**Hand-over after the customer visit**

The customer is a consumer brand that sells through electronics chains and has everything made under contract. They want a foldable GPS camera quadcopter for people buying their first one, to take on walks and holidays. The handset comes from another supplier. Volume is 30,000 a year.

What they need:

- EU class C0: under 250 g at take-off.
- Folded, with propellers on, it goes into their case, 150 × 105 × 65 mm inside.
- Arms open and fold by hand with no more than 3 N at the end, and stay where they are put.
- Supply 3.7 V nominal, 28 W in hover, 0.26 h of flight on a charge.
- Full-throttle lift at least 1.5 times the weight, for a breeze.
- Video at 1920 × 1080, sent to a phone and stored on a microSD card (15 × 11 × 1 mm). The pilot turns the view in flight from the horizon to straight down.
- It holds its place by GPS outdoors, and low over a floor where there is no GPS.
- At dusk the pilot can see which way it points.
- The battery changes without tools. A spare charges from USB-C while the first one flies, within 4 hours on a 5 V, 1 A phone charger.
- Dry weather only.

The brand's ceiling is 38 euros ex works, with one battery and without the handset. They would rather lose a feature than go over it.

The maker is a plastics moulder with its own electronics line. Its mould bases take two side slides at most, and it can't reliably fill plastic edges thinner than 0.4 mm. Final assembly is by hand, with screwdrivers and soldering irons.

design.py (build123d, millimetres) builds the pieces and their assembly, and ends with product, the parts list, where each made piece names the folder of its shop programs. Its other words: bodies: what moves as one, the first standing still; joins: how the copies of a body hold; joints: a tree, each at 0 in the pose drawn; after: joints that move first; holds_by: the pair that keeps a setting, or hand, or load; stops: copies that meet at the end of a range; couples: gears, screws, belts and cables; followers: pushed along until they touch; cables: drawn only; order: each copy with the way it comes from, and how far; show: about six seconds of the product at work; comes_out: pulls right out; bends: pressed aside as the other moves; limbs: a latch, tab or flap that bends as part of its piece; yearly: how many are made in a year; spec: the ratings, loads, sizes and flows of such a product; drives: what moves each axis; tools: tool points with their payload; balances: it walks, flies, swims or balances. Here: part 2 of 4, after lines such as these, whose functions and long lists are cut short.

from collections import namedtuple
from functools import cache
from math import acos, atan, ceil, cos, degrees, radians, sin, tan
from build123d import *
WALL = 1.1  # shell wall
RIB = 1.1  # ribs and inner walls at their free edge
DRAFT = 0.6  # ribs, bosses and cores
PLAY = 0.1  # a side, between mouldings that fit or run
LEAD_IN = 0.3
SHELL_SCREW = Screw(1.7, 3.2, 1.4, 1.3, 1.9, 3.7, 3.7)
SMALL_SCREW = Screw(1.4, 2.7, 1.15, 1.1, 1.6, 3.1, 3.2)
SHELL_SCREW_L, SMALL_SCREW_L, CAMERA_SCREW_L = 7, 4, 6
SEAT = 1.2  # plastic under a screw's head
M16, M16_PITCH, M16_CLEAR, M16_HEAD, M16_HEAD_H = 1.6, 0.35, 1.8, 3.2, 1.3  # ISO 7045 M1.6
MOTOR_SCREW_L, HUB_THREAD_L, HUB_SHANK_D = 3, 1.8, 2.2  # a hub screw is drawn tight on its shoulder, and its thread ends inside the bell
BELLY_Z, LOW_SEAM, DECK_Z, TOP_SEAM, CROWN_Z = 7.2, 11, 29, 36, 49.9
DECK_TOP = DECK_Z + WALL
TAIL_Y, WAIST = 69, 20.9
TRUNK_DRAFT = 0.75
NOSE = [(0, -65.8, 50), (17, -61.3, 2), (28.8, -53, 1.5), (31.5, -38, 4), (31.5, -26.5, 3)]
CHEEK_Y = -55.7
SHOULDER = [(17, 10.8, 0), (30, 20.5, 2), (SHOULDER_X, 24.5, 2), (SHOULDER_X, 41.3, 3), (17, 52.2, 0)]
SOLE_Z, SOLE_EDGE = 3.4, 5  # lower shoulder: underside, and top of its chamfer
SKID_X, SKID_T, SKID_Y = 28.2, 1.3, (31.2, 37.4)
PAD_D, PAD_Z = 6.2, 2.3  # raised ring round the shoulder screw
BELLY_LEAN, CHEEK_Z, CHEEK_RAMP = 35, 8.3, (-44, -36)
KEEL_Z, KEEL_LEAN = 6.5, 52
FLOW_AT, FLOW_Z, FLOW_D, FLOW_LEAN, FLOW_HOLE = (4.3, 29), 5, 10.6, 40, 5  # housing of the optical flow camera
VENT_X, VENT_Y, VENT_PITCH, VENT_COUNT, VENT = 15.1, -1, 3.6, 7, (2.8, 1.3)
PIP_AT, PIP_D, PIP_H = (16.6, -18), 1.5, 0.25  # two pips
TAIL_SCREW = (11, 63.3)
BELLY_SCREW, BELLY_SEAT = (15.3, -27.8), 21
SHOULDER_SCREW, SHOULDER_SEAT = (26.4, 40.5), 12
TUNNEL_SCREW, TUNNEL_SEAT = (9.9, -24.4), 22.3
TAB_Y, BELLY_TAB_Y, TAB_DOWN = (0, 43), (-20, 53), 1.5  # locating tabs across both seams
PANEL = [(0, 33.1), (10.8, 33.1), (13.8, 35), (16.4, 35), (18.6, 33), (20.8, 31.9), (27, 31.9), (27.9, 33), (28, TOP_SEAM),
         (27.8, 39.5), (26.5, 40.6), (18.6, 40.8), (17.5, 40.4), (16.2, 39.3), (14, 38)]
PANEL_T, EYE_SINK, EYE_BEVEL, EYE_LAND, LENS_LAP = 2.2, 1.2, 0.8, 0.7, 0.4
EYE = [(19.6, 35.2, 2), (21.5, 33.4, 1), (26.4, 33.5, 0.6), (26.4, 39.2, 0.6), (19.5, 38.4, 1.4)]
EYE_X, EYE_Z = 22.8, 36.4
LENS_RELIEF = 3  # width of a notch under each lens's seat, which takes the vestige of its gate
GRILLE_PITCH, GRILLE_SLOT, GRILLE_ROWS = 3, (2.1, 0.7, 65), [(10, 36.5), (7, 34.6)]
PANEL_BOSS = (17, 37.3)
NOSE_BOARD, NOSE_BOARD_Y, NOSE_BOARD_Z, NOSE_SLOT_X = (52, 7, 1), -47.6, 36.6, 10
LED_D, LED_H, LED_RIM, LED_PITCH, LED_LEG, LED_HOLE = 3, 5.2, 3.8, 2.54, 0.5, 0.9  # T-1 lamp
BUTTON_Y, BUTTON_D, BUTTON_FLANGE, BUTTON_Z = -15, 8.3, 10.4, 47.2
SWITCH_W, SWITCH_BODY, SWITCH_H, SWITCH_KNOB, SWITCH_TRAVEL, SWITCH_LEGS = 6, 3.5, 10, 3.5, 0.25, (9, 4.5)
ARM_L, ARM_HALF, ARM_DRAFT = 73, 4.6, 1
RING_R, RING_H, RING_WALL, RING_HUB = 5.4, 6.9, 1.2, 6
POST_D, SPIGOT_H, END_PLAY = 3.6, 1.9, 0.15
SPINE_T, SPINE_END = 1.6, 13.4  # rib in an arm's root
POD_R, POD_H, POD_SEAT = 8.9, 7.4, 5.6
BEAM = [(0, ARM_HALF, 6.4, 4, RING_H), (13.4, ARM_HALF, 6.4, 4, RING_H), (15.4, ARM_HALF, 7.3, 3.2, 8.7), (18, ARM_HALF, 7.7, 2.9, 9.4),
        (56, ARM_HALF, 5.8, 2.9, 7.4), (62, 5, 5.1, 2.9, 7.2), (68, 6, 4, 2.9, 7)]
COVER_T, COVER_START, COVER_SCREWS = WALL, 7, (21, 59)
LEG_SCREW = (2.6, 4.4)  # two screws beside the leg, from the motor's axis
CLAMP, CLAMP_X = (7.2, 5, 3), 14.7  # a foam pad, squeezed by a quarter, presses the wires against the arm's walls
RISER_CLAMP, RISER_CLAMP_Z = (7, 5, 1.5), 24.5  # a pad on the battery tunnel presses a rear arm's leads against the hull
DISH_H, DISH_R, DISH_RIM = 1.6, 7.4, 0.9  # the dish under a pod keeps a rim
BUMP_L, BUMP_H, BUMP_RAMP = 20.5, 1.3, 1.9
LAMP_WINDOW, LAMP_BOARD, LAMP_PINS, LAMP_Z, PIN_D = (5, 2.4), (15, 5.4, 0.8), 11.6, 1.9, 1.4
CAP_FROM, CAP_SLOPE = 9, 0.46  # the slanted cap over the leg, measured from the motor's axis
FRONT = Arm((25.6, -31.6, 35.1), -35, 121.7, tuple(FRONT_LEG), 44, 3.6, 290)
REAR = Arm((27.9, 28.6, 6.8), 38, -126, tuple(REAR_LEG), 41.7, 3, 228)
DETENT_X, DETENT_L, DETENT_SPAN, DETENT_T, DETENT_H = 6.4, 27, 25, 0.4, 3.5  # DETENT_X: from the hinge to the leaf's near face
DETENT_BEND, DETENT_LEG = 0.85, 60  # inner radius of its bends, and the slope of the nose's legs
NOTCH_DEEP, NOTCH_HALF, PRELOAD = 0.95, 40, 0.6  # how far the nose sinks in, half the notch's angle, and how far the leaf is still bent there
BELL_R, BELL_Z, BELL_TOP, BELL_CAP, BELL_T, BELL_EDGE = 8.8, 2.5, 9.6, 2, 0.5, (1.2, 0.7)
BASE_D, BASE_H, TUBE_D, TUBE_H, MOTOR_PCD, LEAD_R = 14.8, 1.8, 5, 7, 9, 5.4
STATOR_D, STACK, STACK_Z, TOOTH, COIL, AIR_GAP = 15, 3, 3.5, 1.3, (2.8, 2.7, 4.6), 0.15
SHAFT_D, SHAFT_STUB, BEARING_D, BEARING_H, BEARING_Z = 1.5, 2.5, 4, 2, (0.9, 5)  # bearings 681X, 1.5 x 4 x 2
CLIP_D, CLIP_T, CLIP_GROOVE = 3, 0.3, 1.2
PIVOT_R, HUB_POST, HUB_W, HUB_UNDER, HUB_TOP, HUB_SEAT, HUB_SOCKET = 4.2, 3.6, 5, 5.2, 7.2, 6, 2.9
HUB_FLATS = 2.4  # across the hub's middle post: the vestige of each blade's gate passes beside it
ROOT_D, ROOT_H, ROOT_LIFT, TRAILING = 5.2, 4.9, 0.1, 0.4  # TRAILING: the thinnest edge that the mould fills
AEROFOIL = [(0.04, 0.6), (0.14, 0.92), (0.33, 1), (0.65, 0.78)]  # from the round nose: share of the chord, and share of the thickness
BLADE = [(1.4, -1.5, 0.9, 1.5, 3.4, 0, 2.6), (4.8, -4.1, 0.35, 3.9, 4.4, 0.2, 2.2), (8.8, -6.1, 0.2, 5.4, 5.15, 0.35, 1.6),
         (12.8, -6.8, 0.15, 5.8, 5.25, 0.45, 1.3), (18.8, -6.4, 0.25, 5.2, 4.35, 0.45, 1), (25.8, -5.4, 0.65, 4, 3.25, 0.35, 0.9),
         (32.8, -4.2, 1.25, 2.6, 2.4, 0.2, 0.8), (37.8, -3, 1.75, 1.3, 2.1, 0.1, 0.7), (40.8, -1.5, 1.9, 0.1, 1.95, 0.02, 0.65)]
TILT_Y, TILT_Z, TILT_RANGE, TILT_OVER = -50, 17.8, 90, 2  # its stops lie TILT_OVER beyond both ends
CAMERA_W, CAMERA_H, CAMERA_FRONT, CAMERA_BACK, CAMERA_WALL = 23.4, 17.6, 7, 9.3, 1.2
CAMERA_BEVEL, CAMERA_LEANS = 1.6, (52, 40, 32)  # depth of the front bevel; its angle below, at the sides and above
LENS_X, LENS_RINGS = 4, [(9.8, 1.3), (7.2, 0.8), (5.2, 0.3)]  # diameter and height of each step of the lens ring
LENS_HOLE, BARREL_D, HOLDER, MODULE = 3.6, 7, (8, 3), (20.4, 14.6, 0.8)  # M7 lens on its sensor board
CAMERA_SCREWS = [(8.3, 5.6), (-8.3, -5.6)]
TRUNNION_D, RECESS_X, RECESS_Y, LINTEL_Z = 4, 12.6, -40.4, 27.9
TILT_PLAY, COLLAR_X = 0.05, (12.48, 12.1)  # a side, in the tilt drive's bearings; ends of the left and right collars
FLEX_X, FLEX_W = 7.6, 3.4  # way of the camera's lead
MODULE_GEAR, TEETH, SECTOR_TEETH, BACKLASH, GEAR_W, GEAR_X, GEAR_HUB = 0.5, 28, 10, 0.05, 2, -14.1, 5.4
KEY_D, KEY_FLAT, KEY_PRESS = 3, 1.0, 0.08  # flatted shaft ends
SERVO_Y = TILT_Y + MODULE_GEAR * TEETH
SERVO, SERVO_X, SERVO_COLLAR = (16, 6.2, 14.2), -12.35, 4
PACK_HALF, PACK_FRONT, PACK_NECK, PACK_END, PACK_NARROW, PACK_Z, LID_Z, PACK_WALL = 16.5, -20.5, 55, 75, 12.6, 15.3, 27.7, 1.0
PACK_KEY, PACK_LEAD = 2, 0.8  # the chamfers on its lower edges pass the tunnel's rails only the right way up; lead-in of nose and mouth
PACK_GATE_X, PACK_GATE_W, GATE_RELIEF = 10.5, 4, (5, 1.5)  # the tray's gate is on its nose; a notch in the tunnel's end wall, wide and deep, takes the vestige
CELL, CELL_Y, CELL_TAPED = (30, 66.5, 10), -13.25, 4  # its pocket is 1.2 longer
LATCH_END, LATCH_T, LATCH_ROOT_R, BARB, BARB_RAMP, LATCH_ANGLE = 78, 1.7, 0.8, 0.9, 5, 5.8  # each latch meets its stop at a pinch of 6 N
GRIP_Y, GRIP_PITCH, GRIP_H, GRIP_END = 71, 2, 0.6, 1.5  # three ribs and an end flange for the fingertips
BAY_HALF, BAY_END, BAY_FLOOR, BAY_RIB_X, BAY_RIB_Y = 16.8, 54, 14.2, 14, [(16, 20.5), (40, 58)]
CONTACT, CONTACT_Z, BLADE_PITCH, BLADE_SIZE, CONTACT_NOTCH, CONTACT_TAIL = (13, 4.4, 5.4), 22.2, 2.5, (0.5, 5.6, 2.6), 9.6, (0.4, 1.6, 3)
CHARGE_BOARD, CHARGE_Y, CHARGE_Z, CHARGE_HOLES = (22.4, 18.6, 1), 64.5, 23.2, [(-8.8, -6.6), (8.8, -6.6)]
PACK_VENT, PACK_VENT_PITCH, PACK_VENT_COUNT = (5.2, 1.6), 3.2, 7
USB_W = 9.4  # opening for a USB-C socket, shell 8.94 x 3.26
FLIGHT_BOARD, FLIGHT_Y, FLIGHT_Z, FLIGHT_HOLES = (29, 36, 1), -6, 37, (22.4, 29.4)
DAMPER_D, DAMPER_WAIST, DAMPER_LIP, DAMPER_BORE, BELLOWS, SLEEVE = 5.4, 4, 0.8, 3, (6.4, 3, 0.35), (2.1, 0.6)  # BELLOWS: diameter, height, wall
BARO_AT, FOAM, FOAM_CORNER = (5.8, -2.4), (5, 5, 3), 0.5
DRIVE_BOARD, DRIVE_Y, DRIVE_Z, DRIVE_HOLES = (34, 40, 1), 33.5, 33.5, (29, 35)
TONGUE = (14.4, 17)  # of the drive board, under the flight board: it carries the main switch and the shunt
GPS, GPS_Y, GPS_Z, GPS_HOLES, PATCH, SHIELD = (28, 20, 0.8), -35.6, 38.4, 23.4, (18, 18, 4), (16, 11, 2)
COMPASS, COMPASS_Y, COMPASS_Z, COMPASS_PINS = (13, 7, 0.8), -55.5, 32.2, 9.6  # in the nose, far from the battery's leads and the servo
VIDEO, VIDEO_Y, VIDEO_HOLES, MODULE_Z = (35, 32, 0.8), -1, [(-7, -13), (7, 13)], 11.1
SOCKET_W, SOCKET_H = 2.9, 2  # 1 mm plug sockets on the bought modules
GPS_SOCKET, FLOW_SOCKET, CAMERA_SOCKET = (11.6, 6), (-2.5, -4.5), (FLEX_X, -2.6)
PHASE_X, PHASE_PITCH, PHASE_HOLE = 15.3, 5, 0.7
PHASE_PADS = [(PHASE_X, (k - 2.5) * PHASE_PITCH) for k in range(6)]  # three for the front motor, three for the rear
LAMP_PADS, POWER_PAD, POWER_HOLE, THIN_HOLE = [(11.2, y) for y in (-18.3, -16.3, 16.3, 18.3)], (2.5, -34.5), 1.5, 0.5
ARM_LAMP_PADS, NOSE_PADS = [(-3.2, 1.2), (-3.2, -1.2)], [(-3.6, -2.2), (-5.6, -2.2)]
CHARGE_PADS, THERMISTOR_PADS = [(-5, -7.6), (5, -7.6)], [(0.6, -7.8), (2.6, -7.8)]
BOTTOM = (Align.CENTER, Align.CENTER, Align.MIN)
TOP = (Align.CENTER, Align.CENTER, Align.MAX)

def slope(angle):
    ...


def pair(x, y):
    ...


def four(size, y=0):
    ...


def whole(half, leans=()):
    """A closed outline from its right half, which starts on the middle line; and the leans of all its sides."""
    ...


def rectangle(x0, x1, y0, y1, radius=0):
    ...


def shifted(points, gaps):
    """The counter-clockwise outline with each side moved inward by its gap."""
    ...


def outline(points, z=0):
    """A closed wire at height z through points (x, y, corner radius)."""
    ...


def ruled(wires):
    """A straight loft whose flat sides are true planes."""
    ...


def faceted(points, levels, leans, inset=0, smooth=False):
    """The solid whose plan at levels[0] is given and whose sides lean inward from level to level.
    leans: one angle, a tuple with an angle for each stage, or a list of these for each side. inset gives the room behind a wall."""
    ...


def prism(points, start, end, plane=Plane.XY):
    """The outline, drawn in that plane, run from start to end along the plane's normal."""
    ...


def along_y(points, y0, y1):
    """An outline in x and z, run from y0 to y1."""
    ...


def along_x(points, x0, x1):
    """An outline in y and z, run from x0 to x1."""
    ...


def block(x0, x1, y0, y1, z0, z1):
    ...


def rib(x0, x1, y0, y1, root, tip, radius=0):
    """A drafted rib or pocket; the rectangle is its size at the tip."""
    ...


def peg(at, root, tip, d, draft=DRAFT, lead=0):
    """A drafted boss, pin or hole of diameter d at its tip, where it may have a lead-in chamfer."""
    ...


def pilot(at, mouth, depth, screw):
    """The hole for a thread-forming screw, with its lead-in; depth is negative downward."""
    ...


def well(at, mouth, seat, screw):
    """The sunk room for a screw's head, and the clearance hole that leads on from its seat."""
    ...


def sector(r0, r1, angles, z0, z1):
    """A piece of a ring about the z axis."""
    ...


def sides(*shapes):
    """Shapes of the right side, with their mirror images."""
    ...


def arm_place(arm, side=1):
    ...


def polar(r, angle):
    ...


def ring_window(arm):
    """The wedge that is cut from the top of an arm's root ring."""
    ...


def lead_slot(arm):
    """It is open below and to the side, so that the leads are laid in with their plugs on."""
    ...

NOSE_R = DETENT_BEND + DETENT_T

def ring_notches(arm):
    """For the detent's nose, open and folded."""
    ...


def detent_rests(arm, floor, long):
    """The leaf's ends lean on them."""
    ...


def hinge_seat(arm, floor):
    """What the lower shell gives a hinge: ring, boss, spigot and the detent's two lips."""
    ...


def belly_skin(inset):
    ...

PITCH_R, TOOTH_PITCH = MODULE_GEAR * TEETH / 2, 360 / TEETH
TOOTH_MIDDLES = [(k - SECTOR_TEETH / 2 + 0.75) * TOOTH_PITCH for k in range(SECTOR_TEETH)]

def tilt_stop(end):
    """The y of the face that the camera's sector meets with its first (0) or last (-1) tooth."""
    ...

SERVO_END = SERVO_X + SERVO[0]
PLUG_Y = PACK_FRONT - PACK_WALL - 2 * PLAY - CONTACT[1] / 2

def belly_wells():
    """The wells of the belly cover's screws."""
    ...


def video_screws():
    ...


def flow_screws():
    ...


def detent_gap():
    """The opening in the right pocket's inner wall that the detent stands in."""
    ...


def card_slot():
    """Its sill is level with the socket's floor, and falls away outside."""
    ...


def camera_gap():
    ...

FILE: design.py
def make_belly_cover():
    cheek, floor = RECESS_X + RIB, BELLY_Z + WALL / 2
    inner = WAIST - (TOP_SEAM - LOW_SEAM) * slope(TRUNK_DRAFT) - RIB - PLAY
    with BuildPart() as walls:
        add(rib(-cheek, cheek, CHEEK_Y, RECESS_Y + RIB, KEEL_Z, LOW_SEAM))
        add(sides(*(rib(inner - 1.4, WAIST, t - RIB / 2, t + RIB / 2, KEEL_Z, LOW_SEAM) for t in BELLY_TAB_Y)))
        add(sides(*detent_rests(REAR, SOLE_Z, 3.2)))
        add(rib(GEAR_X - GEAR_W + 0.4, 0.2 - cheek, CHEEK_Y, tilt_stop(-1), KEEL_Z, LOW_SEAM))  # stops the camera when it looks ahead
        add(belly_skin(WALL / 2), mode=Mode.INTERSECT)
    with BuildPart() as seat:  # it stays inside the sole's chamfer
        add(hinge_seat(REAR, SOLE_Z + 0.9))
        add(faceted(SHOULDER, (LOW_SEAM, SOLE_EDGE + 0.7, SOLE_Z), (0, 39), -0.1), mode=Mode.INTERSECT)
    with BuildPart() as fittings:
        half = TRUNNION_D / 2  # the lower halves of the camera's bearings
        add(sides(rib(RECESS_X + 0.06, cheek - 0.06, TILT_Y - half, TILT_Y + half, LOW_SEAM, TILT_Z - half + 0.3)))
        with Locations(Location((0, TILT_Y, TILT_Z), (0, 90, 0))):
            Cylinder(half + TILT_PLAY, 2 * cheek + 2, mode=Mode.SUBTRACT)
        add(faceted(rectangle(GEAR_X - GEAR_W + 0.4, GEAR_X, tilt_stop(-1) - RIB, tilt_stop(-1)), (LOW_SEAM, LOW_SEAM + 1.2), DRAFT))
        for t, x in zip(BELLY_TAB_Y, (inner, inner - 0.45)):  # tabs that enter the hull
            add(sides(along_y([(inner - 1.4, LOW_SEAM), (x, LOW_SEAM), (x, LOW_SEAM + 0.8), (x - 0.3, LOW_SEAM + TAB_DOWN), (inner - 1.4, LOW_SEAM + TAB_DOWN)], t - RIB / 2, t + RIB / 2)))
        add(rib(SERVO_X + 3, SERVO_END - 3, SERVO_Y - RIB / 2, SERVO_Y + RIB / 2, floor + 0.1, TILT_Z - SERVO[1] / 2 - 0.05))  # keeps the servo in its pocket
        add(sides(*(rib(BAY_RIB_X, BAY_RIB_X + RIB, y0, y1, floor, BAY_FLOOR) for y0, y1 in BAY_RIB_Y)))  # carry the battery tunnel
        add(sides(seat.part))
        add(sides(peg(SHOULDER_SCREW, SOLE_Z + WALL / 2, SHOULDER_SEAT, SHELL_SCREW.well + 2 * RIB), peg(BELLY_SCREW, floor + 0.4, BELLY_SEAT, SHELL_SCREW.well + 2 * RIB)))
        add([peg(at, KEEL_Z + WALL / 2, MODULE_Z, SMALL_SCREW.boss) for at in video_screws() + flow_screws()])
    with BuildPart() as skid:
        add(faceted(rectangle(SKID_X - SKID_T / 2, SKID_X + SKID_T / 2, SKID_Y[0] + 1.2, SKID_Y[1]), (0, SOLE_Z + 0.2), [-18, -3, -3, -3]))
        add(peg(SHOULDER_SCREW, SOLE_Z + 0.3, PAD_Z, PAD_D - 0.4, 10))
    with BuildPart() as bumper:  # the folded rear arm's pod comes to rest on it
        pod = (arm_place(REAR) * Rot(0, 0, REAR.fold) * Pos(ARM_L, 0)).position
        add(faceted(rectangle(WAIST - 4, pod.X - POD_R + 0.06, pod.Y - 0.7, pod.Y + 0.7), (LOW_SEAM, CHEEK_Z + 0.2), [DRAFT, 15, DRAFT, DRAFT]))
        add(belly_skin(WALL / 2), mode=Mode.SUBTRACT)
    with BuildSketch(Plane.XY.offset(FLOW_Z - 1)) as openings:
        with Locations(FLOW_AT):
            Circle(FLOW_HOLE / 2)
        with Locations(*pair(*TAIL_SCREW)):
            Circle(SHELL_SCREW.well / 2 + 0.2)  # the driver's way to the top shell's tail screws
        with Locations(*pair(VENT_X, VENT_Y)):
            with GridLocations(0, VENT_PITCH, 1, VENT_COUNT):
                SlotOverall(*VENT)
    with BuildPart() as cover:
        add(belly_skin(0))
        add([belly_skin(WALL), *sides(detent_gap()), card_slot()], mode=Mode.SUBTRACT)
        add([walls.part, fittings.part, *sides(skid.part, bumper.part, peg(PIP_AT, BELLY_Z + 0.1, BELLY_Z - PIP_H, PIP_D - 0.4, 40))])
        add([camera_gap(), *belly_wells(), *(pilot(at, MODULE_Z, -3.7, SMALL_SCREW) for at in video_screws() + flow_screws())], mode=Mode.SUBTRACT)
        extrude(openings.sketch, amount=BELLY_Z + WALL - FLOW_Z + 1.5, mode=Mode.SUBTRACT)
    return cover.part


LUG_Z, TUNNEL_TOP = TUNNEL_SEAT - SEAT, DECK_Z - 0.05


def plug_pocket(margin=0):
    x, y = CONTACT[0] / 2 + PLAY + margin, CONTACT[1] / 2 + PLAY + margin
    return rectangle(-x, x, PLUG_Y - y, PLUG_Y + y)


def bay(margin, end):
    return rectangle(PLAY - BAY_HALF - margin, BAY_HALF - PLAY + margin, PACK_FRONT - margin, end)


def make_battery_tunnel():
    floor, side, end = BAY_FLOOR + PACK_WALL, BAY_HALF - PLAY, TAIL_Y - 0.3
    foot, rail = PACK_HALF - PACK_KEY + PLAY, PACK_KEY - 0.5
    with BuildPart() as tunnel:  # its walls are drafted both ways from the lugs' underside
        add([faceted(bay(WALL + 0.05, BAY_END), (LUG_Z, TUNNEL_TOP), DRAFT), faceted(bay(WALL + 0.05, BAY_END), (LUG_Z, BAY_FLOOR), [DRAFT, DRAFT, -DRAFT, DRAFT]),
             faceted(plug_pocket(WALL), (LUG_Z, TUNNEL_TOP), DRAFT)])
        with BuildSketch(Plane.XY.offset(LUG_Z)):  # lugs
            with Locations((0, TUNNEL_SCREW[1] + 0.5)):
                RectangleRounded(2 * TUNNEL_SCREW[0] + 4.6, 5.6, 2)
        extrude(amount=SEAT)
        add(block(-side, side, BAY_END - 1, end, BAY_FLOOR, floor))
        add(rib(0.2 - BAY_HALF, BAY_HALF - 0.2, TAIL_Y - 1.3, TAIL_Y - 0.4, BAY_FLOOR, LOW_SEAM + 0.05))  # closes the tail under the battery
        add([faceted(bay(0, BAY_END + 2), (floor, DECK_Z), -DRAFT), faceted(plug_pocket(), (CONTACT_Z, DECK_Z), -DRAFT)], mode=Mode.SUBTRACT)
        add(along_x([(end - 1, floor), (end, floor - PACK_WALL / 2), (end, floor)], -foot, foot), mode=Mode.SUBTRACT)  # lead-in of the sill
        add(sides(along_y([(foot, floor), (side, floor), (side, floor + rail), (foot + rail, floor + rail)], PACK_FRONT - 0.3, end),
                  block(side, side + WALL / 2, PACK_FRONT - 0.3, BAY_END - 0.1, floor, floor + rail)))  # rails
        add(rib(-CONTACT_NOTCH / 2, CONTACT_NOTCH / 2, PLUG_Y, PACK_FRONT + 1, DECK_TOP, CONTACT_Z + 0.6), mode=Mode.SUBTRACT)
        add(rib(PACK_GATE_X - GATE_RELIEF[0] / 2, PACK_GATE_X + GATE_RELIEF[0] / 2, PLUG_Y, PACK_FRONT + 1, DECK_TOP, LID_Z - GATE_RELIEF[1]), mode=Mode.SUBTRACT)
        with BuildSketch(Plane.XY.offset(BAY_FLOOR)):
            with Locations(*pair(*TAIL_SCREW)):
                Circle(SHELL_SCREW.well / 2 + 0.2)
            with Locations((0, 15)):
                with GridLocations(14, 19, 2, 3):
                    RectangleRounded(9, 14, 2)
        extrude(amount=PACK_WALL, mode=Mode.SUBTRACT)
        add([peg(at, TUNNEL_SEAT - 2, TUNNEL_SEAT + 1, SHELL_SCREW.clear, 0) for at in pair(*TUNNEL_SCREW)], mode=Mode.SUBTRACT)
    return tunnel.part


def nose_face(depth):
    """All that lies more than depth behind the nose panel's face."""
    (x1, y1, _), (x2, y2, _) = NOSE[1:3]
    plan = whole([*NOSE[:2], (2 * x2 - x1, 2 * y2 - y1, 0), (2 * x2 - x1, -30, 0)])
    return prism(shifted(plan, depth + 0.1), LOW_SEAM, 2 * CROWN_Z)


def eye_outline(margin, depth, points=EYE):
    """The right eye's window, or another outline, widened by margin and laid on the eye's facet at that depth."""
    (x1, y1, _), (x2, y2, _) = NOSE[1:3]
    way = Vector(x2 - x1, y2 - y1).normalized()
    facet = Plane(Vector(x1, y1) + Vector(-way.Y, way.X) * (depth + 0.1), x_dir=way, z_dir=(way.Y, -way.X, 0))
    return facet * outline([((x - facet.origin.X) / way.X, z, r) for x, z, r in shifted(points, -margin)])


def make_nose_panel():
    board = NOSE_BOARD_Y - NOSE_BOARD[2]
    with BuildPart() as bosses:
        add([Rot(-90, 0, 0) * peg((x, -PANEL_BOSS[1]), NOSE[0][1], board, SMALL_SCREW.boss) for x in (PANEL_BOSS[0], -PANEL_BOSS[0])])
        add(nose_face(PANEL_T / 2), mode=Mode.INTERSECT)
    with BuildPart() as panel:
        add(along_y(shifted(whole(PANEL), PLAY), NOSE[0][1], board))
        add(nose_face(0), mode=Mode.INTERSECT)
        add(nose_face(PANEL_T), mode=Mode.SUBTRACT)
        add(bosses.part)
        land = eye_outline(0, EYE_SINK - EYE_LAND)
        add(sides(ruled([eye_outline(EYE_BEVEL + 0.1, -0.1), land, land.translate((0, 1, 0))])), mode=Mode.SUBTRACT)
        relief = rectangle(EYE_X - LENS_RELIEF / 2, EYE_X + LENS_RELIEF / 2, DECK_Z, EYE_Z)
        for seat in (eye_outline(LENS_LAP, EYE_SINK), eye_outline(0, EYE_SINK, relief)):
            add(sides(Solid.extrude(Face(seat), (0, 2, 0))), mode=Mode.SUBTRACT)
        with BuildSketch(Plane.XZ.offset(-NOSE[0][1])):
            for count, z in GRILLE_ROWS:
                with Locations((0, z)):
                    with GridLocations(GRILLE_PITCH, 0, count, 1):
                        Trapezoid(*GRILLE_SLOT, rotation=180)
        extrude(amount=-8, mode=Mode.SUBTRACT)
        add([Rot(-90, 0, 0) * pilot((x, -PANEL_BOSS[1]), board, -6, SMALL_SCREW) for x in (PANEL_BOSS[0], -PANEL_BOSS[0])], mode=Mode.SUBTRACT)
    return panel.part


def make_right_eye_lens():
    with BuildPart() as lens:
        extrude(Face(eye_outline(LENS_LAP - 0.07, EYE_SINK)), amount=1.3, dir=(0, 1, 0))
    return lens.part


def make_left_eye_lens():
    with BuildPart() as lens:
        add(mirror(make_right_eye_lens(), Plane.YZ, mode=Mode.PRIVATE))
    return lens.part


SWITCH_Z = FLIGHT_Z + FLIGHT_BOARD[2]


def make_power_button():
    """A cap that sits on the switch's plunger; z = 0 is the top of the flange."""
    with BuildPart() as button:
        Cylinder(BUTTON_FLANGE / 2, RIB, align=TOP)
        add(peg((0, 0), 0, CROWN_Z - 0.05 - BUTTON_Z, BUTTON_D, lead=LEAD_IN))
        add(peg((0, 0), -RIB, SWITCH_Z + SWITCH_H - BUTTON_Z, SWITCH_KNOB + 2 * PLAY), mode=Mode.SUBTRACT)
    return button.part


# ======== Arms
@cache
def beam(inset, end=ARM_L):
    wires = []
    for x, half, eave, crest_half, crest in BEAM:
        eave, crest_half = min(eave - 0.45 * inset, crest - inset - 0.4), min(crest_half - 0.45 * inset, half - inset - 0.5)
        side = [(0, 0), (half - inset, 0), (half - inset - eave * slope(ARM_DRAFT), eave), (crest_half, crest - inset)]
        wires.append(Plane.YZ * outline(whole(side), x + (0.3 * inset if 0 < x < 20 else 0)))
    return ruled(wires) & block(0, end, -POD_R, POD_R, 0, 10)


def leg_section(row, inset=0):
    z, inner, inner_half, wide, wide_half, tip, tip_half = row
    corners = [(inner, -inner_half, 0.6), (wide, -wide_half, 0.8), (tip, -tip_half, 0.6), (tip, tip_half, 0.6), (wide, wide_half, 0.8), (inner, inner_half, 0.6)]
    return shifted([(ARM_L + x, y, r) for x, y, r in corners], inset), z


def leg_skin(arm, inset):
    return ruled([outline(*leg_section(row, inset)) for row in arm.leg])


def under_cap(depth):
    """All that lies more than depth under the slanted cap at an arm's tip."""
    x, top = ARM_L + CAP_FROM, POD_H - 0.05 - depth
    return along_y([(0, -40), (x + 12, -40), (x + 12, top - 12 * CAP_SLOPE), (x, top), (0, top)], -12, 12)


def cap_plan(arm, inset=0):
    return leg_section(arm.leg[0], inset)[0]


POD = (ARM_L, 0)
POD_FLOOR = POD_SEAT - SEAT
COVER_SEAT = SMALL_SCREW.high + 0.05
LEG_SCREWS = [(ARM_L + LEG_SCREW[0], s * LEG_SCREW[1]) for s in (-1, 1)]


@cache
def right_arm(arm):
    with BuildPart() as cap:
        add(prism(cap_plan(arm, 0.03), 0, POD_H))
        add(under_cap(0), mode=Mode.INTERSECT)
    with BuildPart() as leg_seat:  # under the cap, the pod's wall is drafted the other way
        add(prism(cap_plan(arm, 0.03), 0, POD_H))
        add(under_cap(WALL), mode=Mode.INTERSECT)
        add(peg(POD, POD_H, 0, 2 * POD_R - 0.4), mode=Mode.SUBTRACT)
    with BuildPart() as fittings:
        add([peg((x, 0), 10, COVER_SEAT + COVER_T, SMALL_SCREW.boss) for x in COVER_SCREWS])
        add(beam(WALL / 2), mode=Mode.INTERSECT)
    with BuildPart() as part:
        add([beam(0), peg((0, 0), 0, RING_H, 2 * RING_R - 2 * RING_H * slope(DRAFT)), peg(POD, 0, POD_H, 2 * POD_R - 0.2, 0.8), cap.part])
        # the channel, from the ring to the pod
        add([beam(WALL, ARM_L - POD_R - 0.3), peg(POD, 0, POD_FLOOR, 2 * (POD_R - WALL) - 0.1)], mode=Mode.SUBTRACT)
        add(beam(WALL) & block(ARM_L - POD_R - 1, ARM_L, -POD_R, POD_R, 0, POD_FLOOR), mode=Mode.SUBTRACT)
        add([leg_seat.part, rib(ARM_L + 6, ARM_L + POD_R + 1, -2.4, 2.4, -1, POD_FLOOR)], mode=Mode.SUBTRACT)  # with the antenna's way to the leg
        # hinge: a solid ring with the slot and the window for the leads, hub with its rib, and the detent's notches
        add(peg((0, 0), RING_H - WALL / 2, 0, 2 * (RING_R - RING_WALL)))
        add([lead_slot(arm), ring_window(arm), *ring_notches(arm)], mode=Mode.SUBTRACT)
        add([peg((0, 0), RING_H, 0, RING_HUB - 0.1), rib(RING_HUB / 2 - 0.5, SPINE_END, -SPINE_T / 2, SPINE_T / 2, RING_H - WALL / 2, 0)])
        add(peg((0, 0), 0, RING_H, POST_D + 3 * PLAY, 0), mode=Mode.SUBTRACT)
        add([peg((0, 0), z, z + way * LEAD_IN, POST_D + 3 * PLAY, 45) for z, way in ((0, 1), (RING_H, -1))], mode=Mode.SUBTRACT)
        # motor seat
        add(peg(POD, POD_H + 1, POD_SEAT, BASE_D + 2 * PLAY), mode=Mode.SUBTRACT)
        add(peg(POD, POD_H, POD_H - LEAD_IN, BASE_D + 2 * PLAY, 45), mode=Mode.SUBTRACT)
        with BuildSketch(Plane.XY.offset(POD_FLOOR)):
            with Locations(POD):
                Circle(BEARING_D / 2)
                with PolarLocations(MOTOR_PCD / 2, 3):
                    Circle(M16_CLEAR / 2)
                with Locations((-LEAD_R, 0)):
                    RectangleRounded(2.8, 3.8, 0.8)
        extrude(amount=SEAT, mode=Mode.SUBTRACT)
        add(fittings.part)
        for x, y in LEG_SCREWS:  # bosses, each tied to the pod's wall
            radial = Vector(x - ARM_L, y)
            add([peg((x, y), POD_FLOOR + 0.3, COVER_T, SMALL_SCREW.boss),
                 Location(POD, -radial.get_signed_angle(Vector(1, 0), Vector(0, 0, 1))) * rib(radial.length, POD_R - WALL + 0.2, -1.2, 1.2, POD_FLOOR + 0.2, COVER_T + PLAY)])
            add(pilot((x, y), COVER_T, SMALL_SCREW_L - COVER_T + 0.6, SMALL_SCREW), mode=Mode.SUBTRACT)
        add([pilot((x, 0), COVER_SEAT + COVER_T, SMALL_SCREW_L - COVER_T + 0.8, SMALL_SCREW) for x in COVER_SCREWS], mode=Mode.SUBTRACT)
    return part.part


def make_front_right_arm():
    return right_arm(FRONT)


def make_rear_right_arm():
    return right_arm(REAR)


def make_front_left_arm():
    with BuildPart() as arm:
        add(mirror(right_arm(FRONT), Plane.XZ, mode=Mode.PRIVATE))
    return arm.part


def make_rear_left_arm():
    with BuildPart() as arm:
        add(mirror(right_arm(REAR), Plane.XZ, mode=Mode.PRIVATE))
    return arm.part


COVER_HALF = ARM_HALF - WALL - PLAY


def bump(arm):
    """The lamp's housing under an arm."""
    x0, x1 = arm.lamp - BUMP_L / 2, arm.lamp + BUMP_L / 2
    ramp = degrees(acos(BUMP_H / Vector(BUMP_H, BUMP_RAMP).length))
    return faceted(rectangle(x0, x1, -COVER_HALF, COVER_HALF), (0, -BUMP_H), [1, ramp, 1, ramp])


def bump_room(arm, margin=0):
    half = BUMP_L / 2 - BUMP_RAMP - 0.3 + margin
    return rib(arm.lamp - half, arm.lamp + half, COVER_T - COVER_HALF - margin, COVER_HALF - COVER_T + margin, COVER_T + 1, COVER_T - BUMP_H - margin, 0.8)


def leg_room(arm, inset):
    return leg_skin(arm, inset) & block(0, 100, -9, 9, inset - arm.hinge[2], 10)


def leg_door():
    """The opening from the pod into the hollow leg."""
    return rib(ARM_L + 4, ARM_L + 11, -2.3, 2.3, POD_H, COVER_T - DISH_H)


def cover_wells():
    return [*(well((x, 0), -1, COVER_SEAT, SMALL_SCREW) for x in COVER_SCREWS), *(well(at, -DISH_H - 1, 0, SMALL_SCREW) for at in LEG_SCREWS)]


def undercover(arm):
    inner, half = arm.leg[1][1], COVER_HALF
    spigot = POD_R - WALL - PLAY - 0.05
    with BuildPart() as blend:  # the round between the pod's underside and the leg
        with BuildSketch(Plane.XZ):
            with Locations((ARM_L + inner - arm.blend, -DISH_H + 0.6)):
                Rectangle(arm.blend + 2, arm.blend + 0.6, align=(Align.MIN, Align.MAX))
            with Locations((ARM_L + inner - arm.blend + 0.05, 0.05 - DISH_H - arm.blend)):
                Circle(arm.blend, mode=Mode.SUBTRACT)
        extrude(amount=3, both=True)
        add(faceted(rectangle(ARM_L - 1, ARM_L + 12, -2.7, 2.7), (0, -DISH_H - arm.blend), 2), mode=Mode.INTERSECT)
    with BuildPart() as bosses:
        add([peg(at, COVER_T / 2 - DISH_H, COVER_T, SMALL_SCREW.well + 2 * COVER_T) for at in LEG_SCREWS])
        add(peg(POD, -DISH_H, COVER_T + 1, 2 * spigot - COVER_T, 0), mode=Mode.INTERSECT)
    with BuildPart() as cover:
        add(leg_skin(arm, 0))
        add(under_cap(WALL + 0.05), mode=Mode.INTERSECT)
        add(peg(POD, POD_H, 0, 2 * POD_R + PLAY), mode=Mode.SUBTRACT)
        with Locations((ARM_L, 0, -DISH_H)):
            Cone(DISH_R, POD_R, DISH_H - DISH_RIM, align=BOTTOM)
        with Locations((ARM_L, 0, -DISH_RIM)):
            Cylinder(POD_R, DISH_RIM, align=BOTTOM)
        add([blend.part, bump(arm), peg(POD, 0, COVER_T, 2 * spigot, lead=LEAD_IN)])
        with BuildSketch():  # the plate, which lies between the arm's walls
            Polygon(*whole([(0, COVER_START), (half, COVER_START), (half, BEAM[4][0]), (BEAM[5][1] - WALL - PLAY, BEAM[5][0]), (BEAM[6][1] - WALL - PLAY, BEAM[6][0])]), align=None, rotation=-90)
            Rectangle(2 * (SPINE_END + 2 * PLAY), SPINE_T + 2 * PLAY, mode=Mode.SUBTRACT)
        extrude(amount=COVER_T)
        add([peg((x, 0), COVER_T / 2, COVER_SEAT + COVER_T, SMALL_SCREW.well + 2 * COVER_T) for x in COVER_SCREWS])
        add([leg_room(arm, COVER_T), bump_room(arm), peg(POD, COVER_T + 1, COVER_T - DISH_H, 2 * (spigot - COVER_T))], mode=Mode.SUBTRACT)
        add(bosses.part)
        add(leg_door(), mode=Mode.SUBTRACT)
        for s in (-1, 1):  # posts and pins for the lamp board
            at = (arm.lamp + s * LAMP_PINS / 2, 0)
            add([peg(at, COVER_T / 2 - BUMP_H, LAMP_Z, 2.4), peg(at, LAMP_Z, LAMP_Z + LAMP_BOARD[2] + 0.3, PIN_D, lead=0.2)])
        add(cover_wells(), mode=Mode.SUBTRACT)
        with BuildSketch(Plane.XY.offset(-BUMP_H)):
            with Locations((arm.lamp, 0)):
                SlotOverall(*LAMP_WINDOW)
        extrude(amount=COVER_T, mode=Mode.SUBTRACT)
    return cover.part


def make_front_leg():
    return undercover(FRONT)


def make_rear_foot():
    return undercover(REAR)

def make_lamp_window():
    """z = 0 is the face that is glued."""
    with BuildPart() as window:
        with BuildSketch():
            SlotOverall(LAMP_WINDOW[0] + 1.6, LAMP_WINDOW[1] + 1.6)
        extrude(amount=1)
        with BuildSketch():
            SlotOverall(LAMP_WINDOW[0] - PLAY, LAMP_WINDOW[1] - PLAY)
        extrude(amount=-COVER_T)
        chamfer(window.edges().group_by(Axis.Z)[0], LEAD_IN)
    return window.part


DETENT_NOSE = DETENT_X - (RING_R - NOTCH_DEEP - PRELOAD)  # its height over the leaf


def make_detent_spring():
    """The hinge's axis is z. The leaf is drawn straight, so its nose stands as far into the ring as it is sprung."""
    leg, back, end = radians(DETENT_LEG), -DETENT_X - DETENT_T, DETENT_L / 2
    apex = DETENT_NOSE + NOSE_R * (1 / cos(leg) - 1)
    heel = apex / tan(leg)
    back_heel = heel - DETENT_T * tan(leg / 2)
    with BuildPart() as detent:
        with BuildSketch():
            add(Face(outline([(-DETENT_X, -end), (-DETENT_X, -heel, DETENT_BEND), (apex - DETENT_X, 0, NOSE_R), (-DETENT_X, heel, DETENT_BEND), (-DETENT_X, end),
                              (back, end), (back, back_heel, NOSE_R), (apex - DETENT_X - DETENT_T / cos(leg), 0, DETENT_BEND), (back, -back_heel, NOSE_R), (back, -end)])))
        extrude(amount=DETENT_H)
    return detent.part


# ======== Propeller
def make_hub():
    """z = 0 is the top of the motor's bell."""
    pivots = pair(PIVOT_R, 0)
    with BuildPart() as hub:
        with BuildSketch(Plane.XY.offset(HUB_UNDER)):
            SlotCenterToCenter(2 * PIVOT_R, HUB_W)
        extrude(amount=HUB_TOP - HUB_UNDER, taper=1)
        middle = peg((0, 0), HUB_UNDER, PLAY, HUB_SOCKET - 0.1) & rib(-HUB_FLATS / 2, HUB_FLATS / 2, -HUB_W / 2, HUB_W / 2, HUB_UNDER, PLAY)
        add([*(peg(at, HUB_UNDER, 0, HUB_POST - 0.1, lead=0.1) for at in pivots), middle])
        add([*(peg(at, HUB_TOP, HUB_SEAT, M16_HEAD + 0.2) for at in pivots), peg((0, 0), 0, SHAFT_STUB + 1.5, SHAFT_D + PLAY, 0)], mode=Mode.SUBTRACT)
        add([peg(at, 0, HUB_TOP, HUB_SHANK_D + 0.05, 0) for at in pivots], mode=Mode.SUBTRACT)
    return hub.part


def camber_line(row, share, lift=0):
    """The point at that share of the chord from the leading edge, lifted above the section's middle."""
    x, y0, z0, y1, z1, camber, _ = row
    return Vector(x, y1 + (y0 - y1) * share, z1 + (z0 - z1) * share + 4 * camber * share * (1 - share) + lift)


def blade_section(row):
    """An aerofoil with a round nose and a thin trailing edge."""
    upper, lower = ([camber_line(row, 0), *(camber_line(row, share, s * thick * row[6] / 2) for share, thick in AEROFOIL), camber_line(row, 1, s * TRAILING / 2)] for s in (1, -1))
    shares = [0, *(share ** 0.5 for share, _ in AEROFOIL), 1]
    return Wire([Edge.make_spline(upper, parameters=shares), Edge.make_line(upper[-1], lower[-1]), Edge.make_spline(lower, parameters=shares)])


@cache
def make_blade_a():
    """For a rotor that turns counter-clockwise, seen from above. The pivot is z."""
    with BuildPart() as blade:
        add(Solid.make_loft([blade_section(row) for row in BLADE]))
        Cylinder(ROOT_D / 2, ROOT_H, align=BOTTOM)
        add(peg((0, 0), ROOT_H, 0, HUB_POST + PLAY + 0.05), mode=Mode.SUBTRACT)
    return blade.part


def make_blade_b():
    with BuildPart() as blade:
        add(mirror(make_blade_a(), Plane.XZ, mode=Mode.PRIVATE))
    return blade.part


# ======== Camera and its tilt drive
def camera_outline(inset=0):
    return shifted(rectangle(-CAMERA_W / 2, CAMERA_W / 2, -CAMERA_H / 2, CAMERA_H / 2, 1.6), inset)


def camera_front_skin(inset):
    below, side, above = CAMERA_LEANS
    return faceted(camera_outline(inset), (0, CAMERA_FRONT - CAMERA_BEVEL - 0.4 * inset, CAMERA_FRONT - inset), [(1, below), (1, side), (1, above), (1, side)])


def camera_back_skin(inset):
    with BuildPart() as skin:
        add(faceted(camera_outline(inset), (0, -CAMERA_BACK - 1), 1))
        Cylinder(CAMERA_BACK - inset, 2 * CAMERA_W, rotation=(0, 90, 0), mode=Mode.INTERSECT)
    return skin.part


def keyed(d):
    """The section of a flatted shaft; the flat faces +x."""
    with BuildSketch() as section:
        Circle(d / 2)
        with Locations((KEY_FLAT + (d - KEY_D) / 2, 0)):
            Rectangle(d, d, align=(Align.MIN, Align.CENTER), mode=Mode.SUBTRACT)
    return section.sketch


MODULE_SEAT = 0.4  # the sensor board's front face


def make_camera_front():
    wall, (x, y), r = CAMERA_W / 2 - CAMERA_WALL, CAMERA_SCREWS[0], SMALL_SCREW.boss / 2
    with BuildPart() as bosses:  # they fill two corners
        add([rib(x - r, CAMERA_W, y - r, CAMERA_H, CAMERA_FRONT, MODULE_SEAT, r).rotate(Axis.Z, turn) for turn in (0, 180)])
        add(camera_front_skin(CAMERA_WALL / 2), mode=Mode.INTERSECT)
    with BuildPart() as case:
        add(camera_front_skin(0))
        add(camera_front_skin(CAMERA_WALL), mode=Mode.SUBTRACT)
        add(bosses.part)
        (outer, high), *steps = LENS_RINGS
        add(peg((LENS_X, 0), CAMERA_FRONT - 0.2, CAMERA_FRONT + high, outer - 0.2, 4, lead=LEAD_IN))
        for d, z in steps:
            add(peg((LENS_X, 0), CAMERA_FRONT + 2, CAMERA_FRONT + z, d, 12), mode=Mode.SUBTRACT)
        add(peg((LENS_X, 0), CAMERA_FRONT + 2, CAMERA_FRONT - 2, LENS_HOLE, 0), mode=Mode.SUBTRACT)
        for s, collar in zip((-1, 1), COLLAR_X):  # trunnions, each with a collar
            with BuildSketch(Plane.YZ.offset(s * wall)):
                Circle(TRUNNION_D / 2 + 0.6)
            extrude(amount=s * (collar - wall))
            with BuildSketch(Plane.YZ.offset(s * wall)):
                Circle(TRUNNION_D / 2)
            extrude(amount=s * (-GEAR_X - wall))
        extrude(Plane((GEAR_X, 0, 0), x_dir=(0, 0, 1), z_dir=(-1, 0, 0)) * keyed(KEY_D), amount=GEAR_W + LEAD_IN)
        chamfer(case.faces().sort_by(Axis.X)[0].edges() + case.faces().sort_by(Axis.X)[-1].edges(), LEAD_IN)
        add([pilot(at, MODULE_SEAT, 4.7, SMALL_SCREW) for at in CAMERA_SCREWS], mode=Mode.SUBTRACT)
    return case.part


CAMERA_SCREW_Z = MODULE_SEAT - MODULE[2] - SEAT - 0.4


def camera_wells():
    return [well(at, -CAMERA_BACK - 1, CAMERA_SCREW_Z, SMALL_SCREW) for at in CAMERA_SCREWS]


def collar_notch():
    """The trunnions' collars lie in it, and locate the back."""
    return Solid.make_cylinder(TRUNNION_D / 2 + 0.65, CAMERA_W + 2, Plane.YZ.offset(-CAMERA_W / 2 - 1))


def make_camera_back():
    with BuildPart() as bosses:
        add([peg(at, -CAMERA_BACK, MODULE_SEAT - MODULE[2], SMALL_SCREW.well + 2 * RIB) for at in CAMERA_SCREWS])
        add(camera_back_skin(CAMERA_WALL / 2), mode=Mode.INTERSECT)
    with BuildPart() as case:
        add(camera_back_skin(0))
        add(camera_back_skin(CAMERA_WALL), mode=Mode.SUBTRACT)
        add(bosses.part)
        add([*camera_wells(), collar_notch()], mode=Mode.SUBTRACT)
        with BuildSketch(Plane.XY.offset(-CAMERA_BACK - 1)):
            with Locations((FLEX_X, -3)):
                RectangleRounded(FLEX_W - 0.6, 4.4, 1)
        extrude(amount=5, mode=Mode.SUBTRACT)
    return case.part


def make_tilt_sector():
    """Involute teeth of 20 degrees about +x, set off by a quarter pitch so that two of these mesh."""
    base, root, tip = PITCH_R * cos(radians(20)), PITCH_R - 1.25 * MODULE_GEAR, PITCH_R + 0.8 * MODULE_GEAR  # short teeth, so that the mould fills their tips
    involute = lambda r: degrees(tan(acos(base / r)) - acos(base / r))
    half = lambda r: TOOTH_PITCH / 4 - degrees(BACKLASH / 2 / PITCH_R) + involute(PITCH_R) - involute(max(r, base))
    with BuildPart() as gear:
        with BuildSketch():
            with BuildLine():
                last = (0, 0)
                for middle in TOOTH_MIDDLES:
                    rising, falling = ([polar(r, middle + s * half(r)) for r in (base, PITCH_R, tip)] for s in (-1, 1))
                    Polyline(last, polar(root, middle - half(root)), rising[0])
                    ThreePointArc(*rising)
                    Line(rising[-1], falling[-1])
                    ThreePointArc(*falling[::-1])
                    last = polar(root, middle + half(root))
                    Line(falling[0], last)
                Line(last, (0, 0))
            make_face()
            Circle(GEAR_HUB / 2)
            add(keyed(KEY_D - KEY_PRESS).rotate(Axis.Z, 180 - TILT_RANGE / 2), mode=Mode.SUBTRACT)
        extrude(amount=GEAR_W)
    return gear.part


# ======== Battery pack
PACK_PLAN = [(0, PACK_FRONT, 0), (PACK_HALF, PACK_FRONT, 1.2), (PACK_HALF, PACK_NECK, 0), (PACK_NARROW, PACK_NECK, 0), (PACK_NARROW, PACK_END, 1.2)]
SOCKET_Y = PACK_FRONT + PACK_WALL + 0.1 + CONTACT[1] / 2
CATCH_Y = TAIL_Y - (TOP_SEAM - LOW_SEAM) * slope(TRUNK_DRAFT) - RIB - (DECK_Z - LOW_SEAM) * slope(DRAFT) - PLAY


def pack_skin(inset):
    straight = (DRAFT, DRAFT)
    plan, leans = whole(PACK_PLAN, [(DRAFT, degrees(atan(PACK_LEAD / PACK_KEY))), (DRAFT, 45), straight, straight, straight])
    return faceted(plan, (LID_Z, PACK_Z + PACK_KEY + 0.3 * inset, PACK_Z + inset), leans, inset)


def charge_screws():
    return [(x, CHARGE_Y + y) for x, y in CHARGE_HOLES]


def pack_notches():
    """For the plug's blades, and for the USB-C socket."""
    return [rib(-CONTACT_NOTCH / 2, CONTACT_NOTCH / 2, PACK_FRONT - 1, PACK_FRONT + 1.5, LID_Z + 1, CONTACT_Z + 0.6),
            rib(-USB_W / 2, USB_W / 2, PACK_END - 2, PACK_END + 1, LID_Z + 1, CHARGE_Z + CHARGE_BOARD[2] - 0.3)]


def pack_vents(z):
    """Under and over the charge board; its lamp shows through the last one."""
    with BuildSketch(Plane.XY.offset(z)) as vents:
        with Locations((0, CHARGE_Y + 0.5)):
            with GridLocations(PACK_VENT_PITCH, 0, PACK_VENT_COUNT, 1):
                SlotOverall(*PACK_VENT, rotation=90)
    return vents.sketch


CHARGE_REST = (8, 8 + RIB, PACK_END - 3.4)  # ribs of tray and lid hold the charge board's rear edge between them


def make_battery_tray():
    x, floor = PACK_HALF, PACK_Z + PACK_WALL / 2
    grips = [(x + out, GRIP_Y + k * GRIP_PITCH + dy) for k in range(3) for out, dy in ((0, -0.8), (GRIP_H, -0.3), (GRIP_H, 0.3), (0, 0.8))]
    heel = x - LATCH_T - LATCH_ROOT_R - LEAD_IN
    latch = [(heel, PACK_NECK - 0.6), (x, PACK_NECK - 0.6), (x, CATCH_Y - BARB_RAMP), (x + BARB, CATCH_Y - 0.5), (x + BARB, CATCH_Y), (x, CATCH_Y), *grips,
             (x, LATCH_END - 1.7), (x + GRIP_END, LATCH_END - 1.1, 0.4), (x + GRIP_END, LATCH_END, 0.4), (x - LATCH_T, LATCH_END, 0.6),
             (x - LATCH_T, PACK_NECK, LATCH_ROOT_R), (heel, PACK_NECK)]
    home = x - LATCH_T - (PACK_END - PACK_NECK - 1.7) * slope(LATCH_ANGLE)
    behind, side = SOCKET_Y + CONTACT[1] / 2 + PLAY, CONTACT[0] / 2 + PLAY
    with BuildPart() as seat:  # of the contact socket; its tails hang in the two rooms beside the middle rib
        add(rib(-RIB / 2, RIB / 2, PACK_FRONT, behind + 0.5, floor, CONTACT_Z))
        add(sides(rib(side - 1, side + 0.5, PACK_FRONT, behind + 0.5, floor, CONTACT_Z), rib(side, side + RIB, PACK_FRONT, behind + 0.5, floor, LID_Z - 1.5)))
        add(rib(-side - 1, side + 1, behind, behind + RIB, floor, LID_Z - 0.2))  # parts it from the cell, but for the leads
        add(sides(rib(BLADE_PITCH - 1.2, BLADE_PITCH + 1.2, behind - 0.3, behind + RIB + 0.3, LID_Z, CONTACT_Z - CONTACT_TAIL[2])), mode=Mode.SUBTRACT)
        add(pack_skin(PACK_WALL / 2), mode=Mode.INTERSECT)
    with BuildPart() as tray:
        add(pack_skin(0))
        add(pack_skin(PACK_WALL), mode=Mode.SUBTRACT)
        add(sides(faceted(latch, (LID_Z, PACK_Z + PACK_KEY), DRAFT)))
        add(sides(faceted(rectangle(PACK_NARROW - 0.5, home, PACK_END - 3.2, PACK_END - 1.2), (LID_Z, LID_Z - 3), DRAFT)))  # a pinched latch meets it
        add(seat.part)
        # seat of the charge board: the wall between it and the cell takes the push of the USB plug
        add(rib(0.5 - PACK_NARROW, PACK_NARROW - 0.5, PACK_NECK - PACK_WALL, PACK_NECK, floor, PACK_Z + PACK_WALL + CELL[2]))
        for x0, y0 in charge_screws():
            add([peg((x0, y0), floor, CHARGE_Z, SMALL_SCREW.boss), rib(x0 - RIB / 2, x0 + RIB / 2, PACK_NECK - 0.5, y0, floor, CHARGE_Z)])
            add(pilot((x0, y0), CHARGE_Z, -5.5, SMALL_SCREW), mode=Mode.SUBTRACT)
        add(sides(rib(*CHARGE_REST, PACK_END - 0.7, floor, CHARGE_Z)))
        add(pack_notches(), mode=Mode.SUBTRACT)
        extrude(pack_vents(PACK_Z), amount=PACK_WALL, mode=Mode.SUBTRACT)
    return tray.part


def make_battery_lid():
    inner = PACK_HALF - PACK_WALL - PLAY
    plan, leans = whole(PACK_PLAN, [(2, 55), (2, 2), (2, 2), (2, 2), (2, 2)])  # its nose has a lead-in
    with BuildPart() as lid:
        add(faceted(plan, (LID_Z, LID_Z + 0.4, LID_Z + PACK_WALL), leans))
        add(sides(*(rib(inner - 0.9, inner, y - 5, y + 5, LID_Z, LID_Z - 0.9) for y in (PACK_FRONT + 9, 15, PACK_NECK - 9))))  # tongues that locate it
        add(rib(-10.4, -8, PACK_FRONT + PACK_WALL + PLAY, PACK_FRONT + PACK_WALL + 1, LID_Z, LID_Z - 0.9))
        add(sides(rib(*CHARGE_REST, PACK_END - PACK_WALL - PLAY - 0.05, LID_Z, CHARGE_Z + CHARGE_BOARD[2] + 0.03)))
        extrude(pack_vents(LID_Z), amount=PACK_WALL, mode=Mode.SUBTRACT)
    return lid.part


# ======== Bare boards and foam pads; each lies on z = 0
def board_plan(size):
    return rectangle(-size[0] / 2, size[0] / 2, -size[1] / 2, size[1] / 2, 1)


def board(size, *drillings, plan=None):
    """Each drilling is a list of places and their diameter."""
    with BuildPart() as plate:
        with BuildSketch():
            add(Face(outline(plan or board_plan(size))))
            for places, d in drillings:
                with Locations(*places):
                    Circle(d / 2, mode=Mode.SUBTRACT)
        extrude(amount=size[2])
    return plate.part


def drive_plan():
    x, y, half = DRIVE_BOARD[0] / 2, DRIVE_BOARD[1] / 2, TONGUE[0] / 2
    return whole([(0, -y - TONGUE[1], 0), (half, -y - TONGUE[1], 1), (half, -y, 1), (x, -y, 1), (x, y, 1)])[1:]


def pairs(places):
    return [place for x, y in places for place in pair(x, y)]


EYE_PLACES, NOSE_HOLES = pair(EYE_X, EYE_Z - NOSE_BOARD_Z), pair(PANEL_BOSS[0], PANEL_BOSS[1] - NOSE_BOARD_Z)


def make_flight_board():
    return board(FLIGHT_BOARD, (four(FLIGHT_HOLES), DAMPER_WAIST))


def make_drive_board():
    return board(DRIVE_BOARD, (four(DRIVE_HOLES), SMALL_SCREW.clear), (pairs(PHASE_PADS), PHASE_HOLE), (pairs(LAMP_PADS), THIN_HOLE), (pair(*POWER_PAD), POWER_HOLE),
                 plan=drive_plan())


def make_charge_board():
    return board(CHARGE_BOARD, (CHARGE_HOLES, SMALL_SCREW.clear), (CHARGE_PADS, PHASE_HOLE), (THERMISTOR_PADS, THIN_HOLE))


def make_arm_lamp_board():
    return board(LAMP_BOARD, (pair(LAMP_PINS / 2, 0), PIN_D + PLAY), (ARM_LAMP_PADS, THIN_HOLE))


def make_nose_lamp_board():
    legs = [(x + s * LED_PITCH / 2, y) for x, y in EYE_PLACES for s in (-1, 1)]
    return board(NOSE_BOARD, (NOSE_HOLES, SMALL_SCREW.clear), (legs, LED_HOLE), (NOSE_PADS, THIN_HOLE))


def pad(size):
    with BuildPart() as foam:
        with BuildSketch():
            RectangleRounded(size[0], size[1], FOAM_CORNER)
        extrude(amount=size[2])
    return foam.part


def make_barometer_foam():
    return pad(FOAM)


def make_cable_clamp():
    return pad(CLAMP)


def make_riser_clamp():
    return pad(RISER_CLAMP)


# ======== Bought: the motor
def make_motor_base():
    with BuildPart() as base:
        with BuildSketch():
            Circle(BASE_D / 2)
            with PolarLocations(LEAD_R, 3, 180):
                RectangleRounded(2.6, 3.8, 0.8, mode=Mode.SUBTRACT)
            with PolarLocations(MOTOR_PCD / 2, 3):
                Circle(M16 / 2, mode=Mode.SUBTRACT)
        extrude(amount=BASE_H)
        Cylinder(TUBE_D / 2, TUBE_H, align=BOTTOM)
        Cylinder(BEARING_D / 2 - 0.4, TUBE_H, align=BOTTOM, mode=Mode.SUBTRACT)
        Cylinder(BEARING_D / 2, BEARING_Z[0] + BEARING_H, align=BOTTOM, mode=Mode.SUBTRACT)
        with Locations((0, 0, BEARING_Z[1])):
            Cylinder(BEARING_D / 2, BEARING_H, align=BOTTOM, mode=Mode.SUBTRACT)
    return base.part


@cache
def make_motor_stator():
    with BuildPart() as stator:
        with BuildSketch(Plane.XY.offset(STACK_Z)):
            Circle(STATOR_D / 2)
            Circle(STATOR_D / 2 - 0.55, mode=Mode.SUBTRACT)
            with PolarLocations(STATOR_D / 2, 9, 20):
                Rectangle(2, 1, mode=Mode.SUBTRACT)
            with PolarLocations(5, 9):
                Rectangle(4.2, TOOTH)
            Circle(TUBE_D / 2 + 0.9)
            Circle(TUBE_D / 2, mode=Mode.SUBTRACT)
        extrude(amount=STACK)
    return stator.part


def make_motor_windings():
    with BuildPart() as coils:
        with Locations((0, 0, STACK_Z + STACK / 2)):
            with PolarLocations(5.3, 9):
                Box(*COIL)
        with Locations((0, 0, STACK_Z - 0.7)):  # the links from coil to coil
            Cylinder(4.4, 0.5, align=BOTTOM)
            Cylinder(3.4, 0.5, align=BOTTOM, mode=Mode.SUBTRACT)
        add(make_motor_stator(), mode=Mode.SUBTRACT)
    return coils.part


def make_motor_bearing():
    with BuildPart() as bearing:
        Cylinder(BEARING_D / 2, BEARING_H, align=BOTTOM)
        Hole(SHAFT_D / 2 + 0.02)
        for z in (0, BEARING_H - 0.15):  # the shields lie back from the rings
            add(sector(SHAFT_D / 2 + 0.35, BEARING_D / 2 - 0.35, (0, 360), z, z + 0.15), mode=Mode.SUBTRACT)
    return bearing.part


def make_motor_bell():
    under = BELL_TOP - BELL_CAP
    with BuildPart() as bell:
        with BuildSketch(Plane.XZ):
            Polygon((SHAFT_D / 2, TUBE_H + 0.05), (1.1, TUBE_H + 0.05), (1.1, under), (BELL_R - BELL_T, under), (BELL_R - BELL_T, BELL_Z), (BELL_R - 0.2, BELL_Z), (BELL_R, BELL_Z + 0.3),
                    (BELL_R, BELL_TOP - BELL_EDGE[1] - 0.3), (BELL_R - 0.3, BELL_TOP - BELL_EDGE[1]), (BELL_R - BELL_EDGE[0] + 0.3, BELL_TOP - BELL_EDGE[1] + 0.1),
                    (BELL_R - BELL_EDGE[0], BELL_TOP), (SHAFT_D / 2, BELL_TOP), align=None)
        revolve(axis=Axis.Z)
        with BuildSketch(Plane.XY.offset(under)):
            with Locations(*pair(PIVOT_R, 0)):
                Circle(M16 / 2)
            for angle in (42, 98, 222, 278):  # vents
                SlotArc(Edge.make_circle(5.4, start_angle=angle + 10, end_angle=angle + 30), 2.4)
        extrude(amount=BELL_CAP, mode=Mode.SUBTRACT)
    return bell.part


def make_motor_magnets():
    outer, z0, z1 = BELL_R - BELL_T, STACK_Z - 0.3, STACK_Z + STACK + 0.3
    with BuildPart() as magnets:
        add(sector(outer - 0.15, outer, (0, 360), z0, z1))  # the bed of glue
        add([sector(STATOR_D / 2 + AIR_GAP, outer - 0.1, (30 * k + 2, 30 * k + 28), z0, z1) for k in range(12)])
    return magnets.part


CLIP_Z = BEARING_Z[0] - CLIP_T - 0.05


def make_motor_shaft():
    with BuildPart() as shaft:
        Cylinder(SHAFT_D / 2, BELL_TOP + SHAFT_STUB, align=BOTTOM)
        chamfer(shaft.edges().filter_by(GeomType.CIRCLE), 0.15)
        add(sector(CLIP_GROOVE / 2, SHAFT_D, (0, 360), CLIP_Z, CLIP_Z + CLIP_T), mode=Mode.SUBTRACT)
    return shaft.part


def make_motor_circlip():
    with BuildPart() as clip:
        add(sector(CLIP_GROOVE / 2, CLIP_D / 2, (45, 315), CLIP_Z, CLIP_Z + CLIP_T))
    return clip.part


# ======== Bought: servo, cameras and radio modules
def make_servo_case():
    """The output's axis is z; z = 0 is the face that it leaves, and +x runs up the case."""
    long, thick, high = SERVO
    with BuildPart() as case:
        with BuildSketch():
            with Locations(((high - thick) / 2, 0)):
                RectangleRounded(high, thick, 0.8)
        extrude(amount=-long)
        Cylinder(SERVO_COLLAR / 2, SERVO_X - GEAR_X - 0.2, align=BOTTOM)
        Cylinder(KEY_D / 2 + 0.03, 8, mode=Mode.SUBTRACT)
    return case.part


def make_servo_output():
    with BuildPart() as output:
        with Locations((0, 0, -3.9)):
            Cylinder(KEY_D / 2, 3.9 + SERVO_X - GEAR_X, align=BOTTOM)
        extrude(Plane.XY.offset(SERVO_X - GEAR_X) * keyed(KEY_D), amount=GEAR_W + LEAD_IN)
        chamfer(output.faces().sort_by(Axis.Z)[-1].edges(), LEAD_IN)
    return output.part


LENS_Z = CAMERA_FRONT - CAMERA_WALL - 0.2


def make_camera_module():
    with BuildPart() as module:
        add(board(MODULE, (CAMERA_SCREWS, SMALL_SCREW.clear)).translate((0, 0, MODULE_SEAT - MODULE[2])))
        with Locations((LENS_X, 0, MODULE_SEAT)):
            Box(HOLDER[0], HOLDER[0] - 0.6, HOLDER[1], align=BOTTOM)
            Cylinder(BARREL_D / 2, LENS_Z - MODULE_SEAT, align=BOTTOM)
        with Locations((*CAMERA_SOCKET, MODULE_SEAT - MODULE[2])):
            Box(4.6, SOCKET_W, SOCKET_H, align=TOP)
    return module.part


def make_camera_glass():
    with BuildPart() as glass:
        with Locations((LENS_X, 0, LENS_Z)):
            Cylinder(LENS_HOLE / 2 - 0.2, CAMERA_WALL + 0.5, align=BOTTOM)
        fillet(glass.edges().group_by(Axis.Z)[-1], 1.0)
    return glass.part


def make_gps_board():
    with BuildPart() as gps:
        add(board(GPS, (pair(GPS_HOLES / 2, 0), SMALL_SCREW.clear)))
        with Locations((*GPS_SOCKET, GPS[2])):
            Box(SOCKET_W, 7.4, SOCKET_H, align=BOTTOM)
    return gps.part


def make_compass_board():
    with BuildPart() as compass:
        add(board(COMPASS, (pair(COMPASS_PINS / 2, 0), PIN_D + PLAY)))
        with Locations((0, -1, COMPASS[2])):
            Box(3, 3, 0.9, align=BOTTOM)
    return compass.part


def make_gps_patch():
    with BuildPart() as patch:
        with BuildSketch(Plane.XY.offset(GPS[2])):
            RectangleRounded(PATCH[0], PATCH[1], 1.5)
        extrude(amount=PATCH[2])
        with Locations((0, 1.5, GPS[2] + PATCH[2])):
            Cone(1.2, 0.6, 0.5, align=BOTTOM)  # feed pin
    return patch.part


def make_gps_shield():
    with BuildPart() as shield:
        with Locations((0, -2.5)):
            Box(*SHIELD, align=TOP)
        chamfer(shield.edges().group_by(Axis.Z)[0], 0.3)
    return shield.part
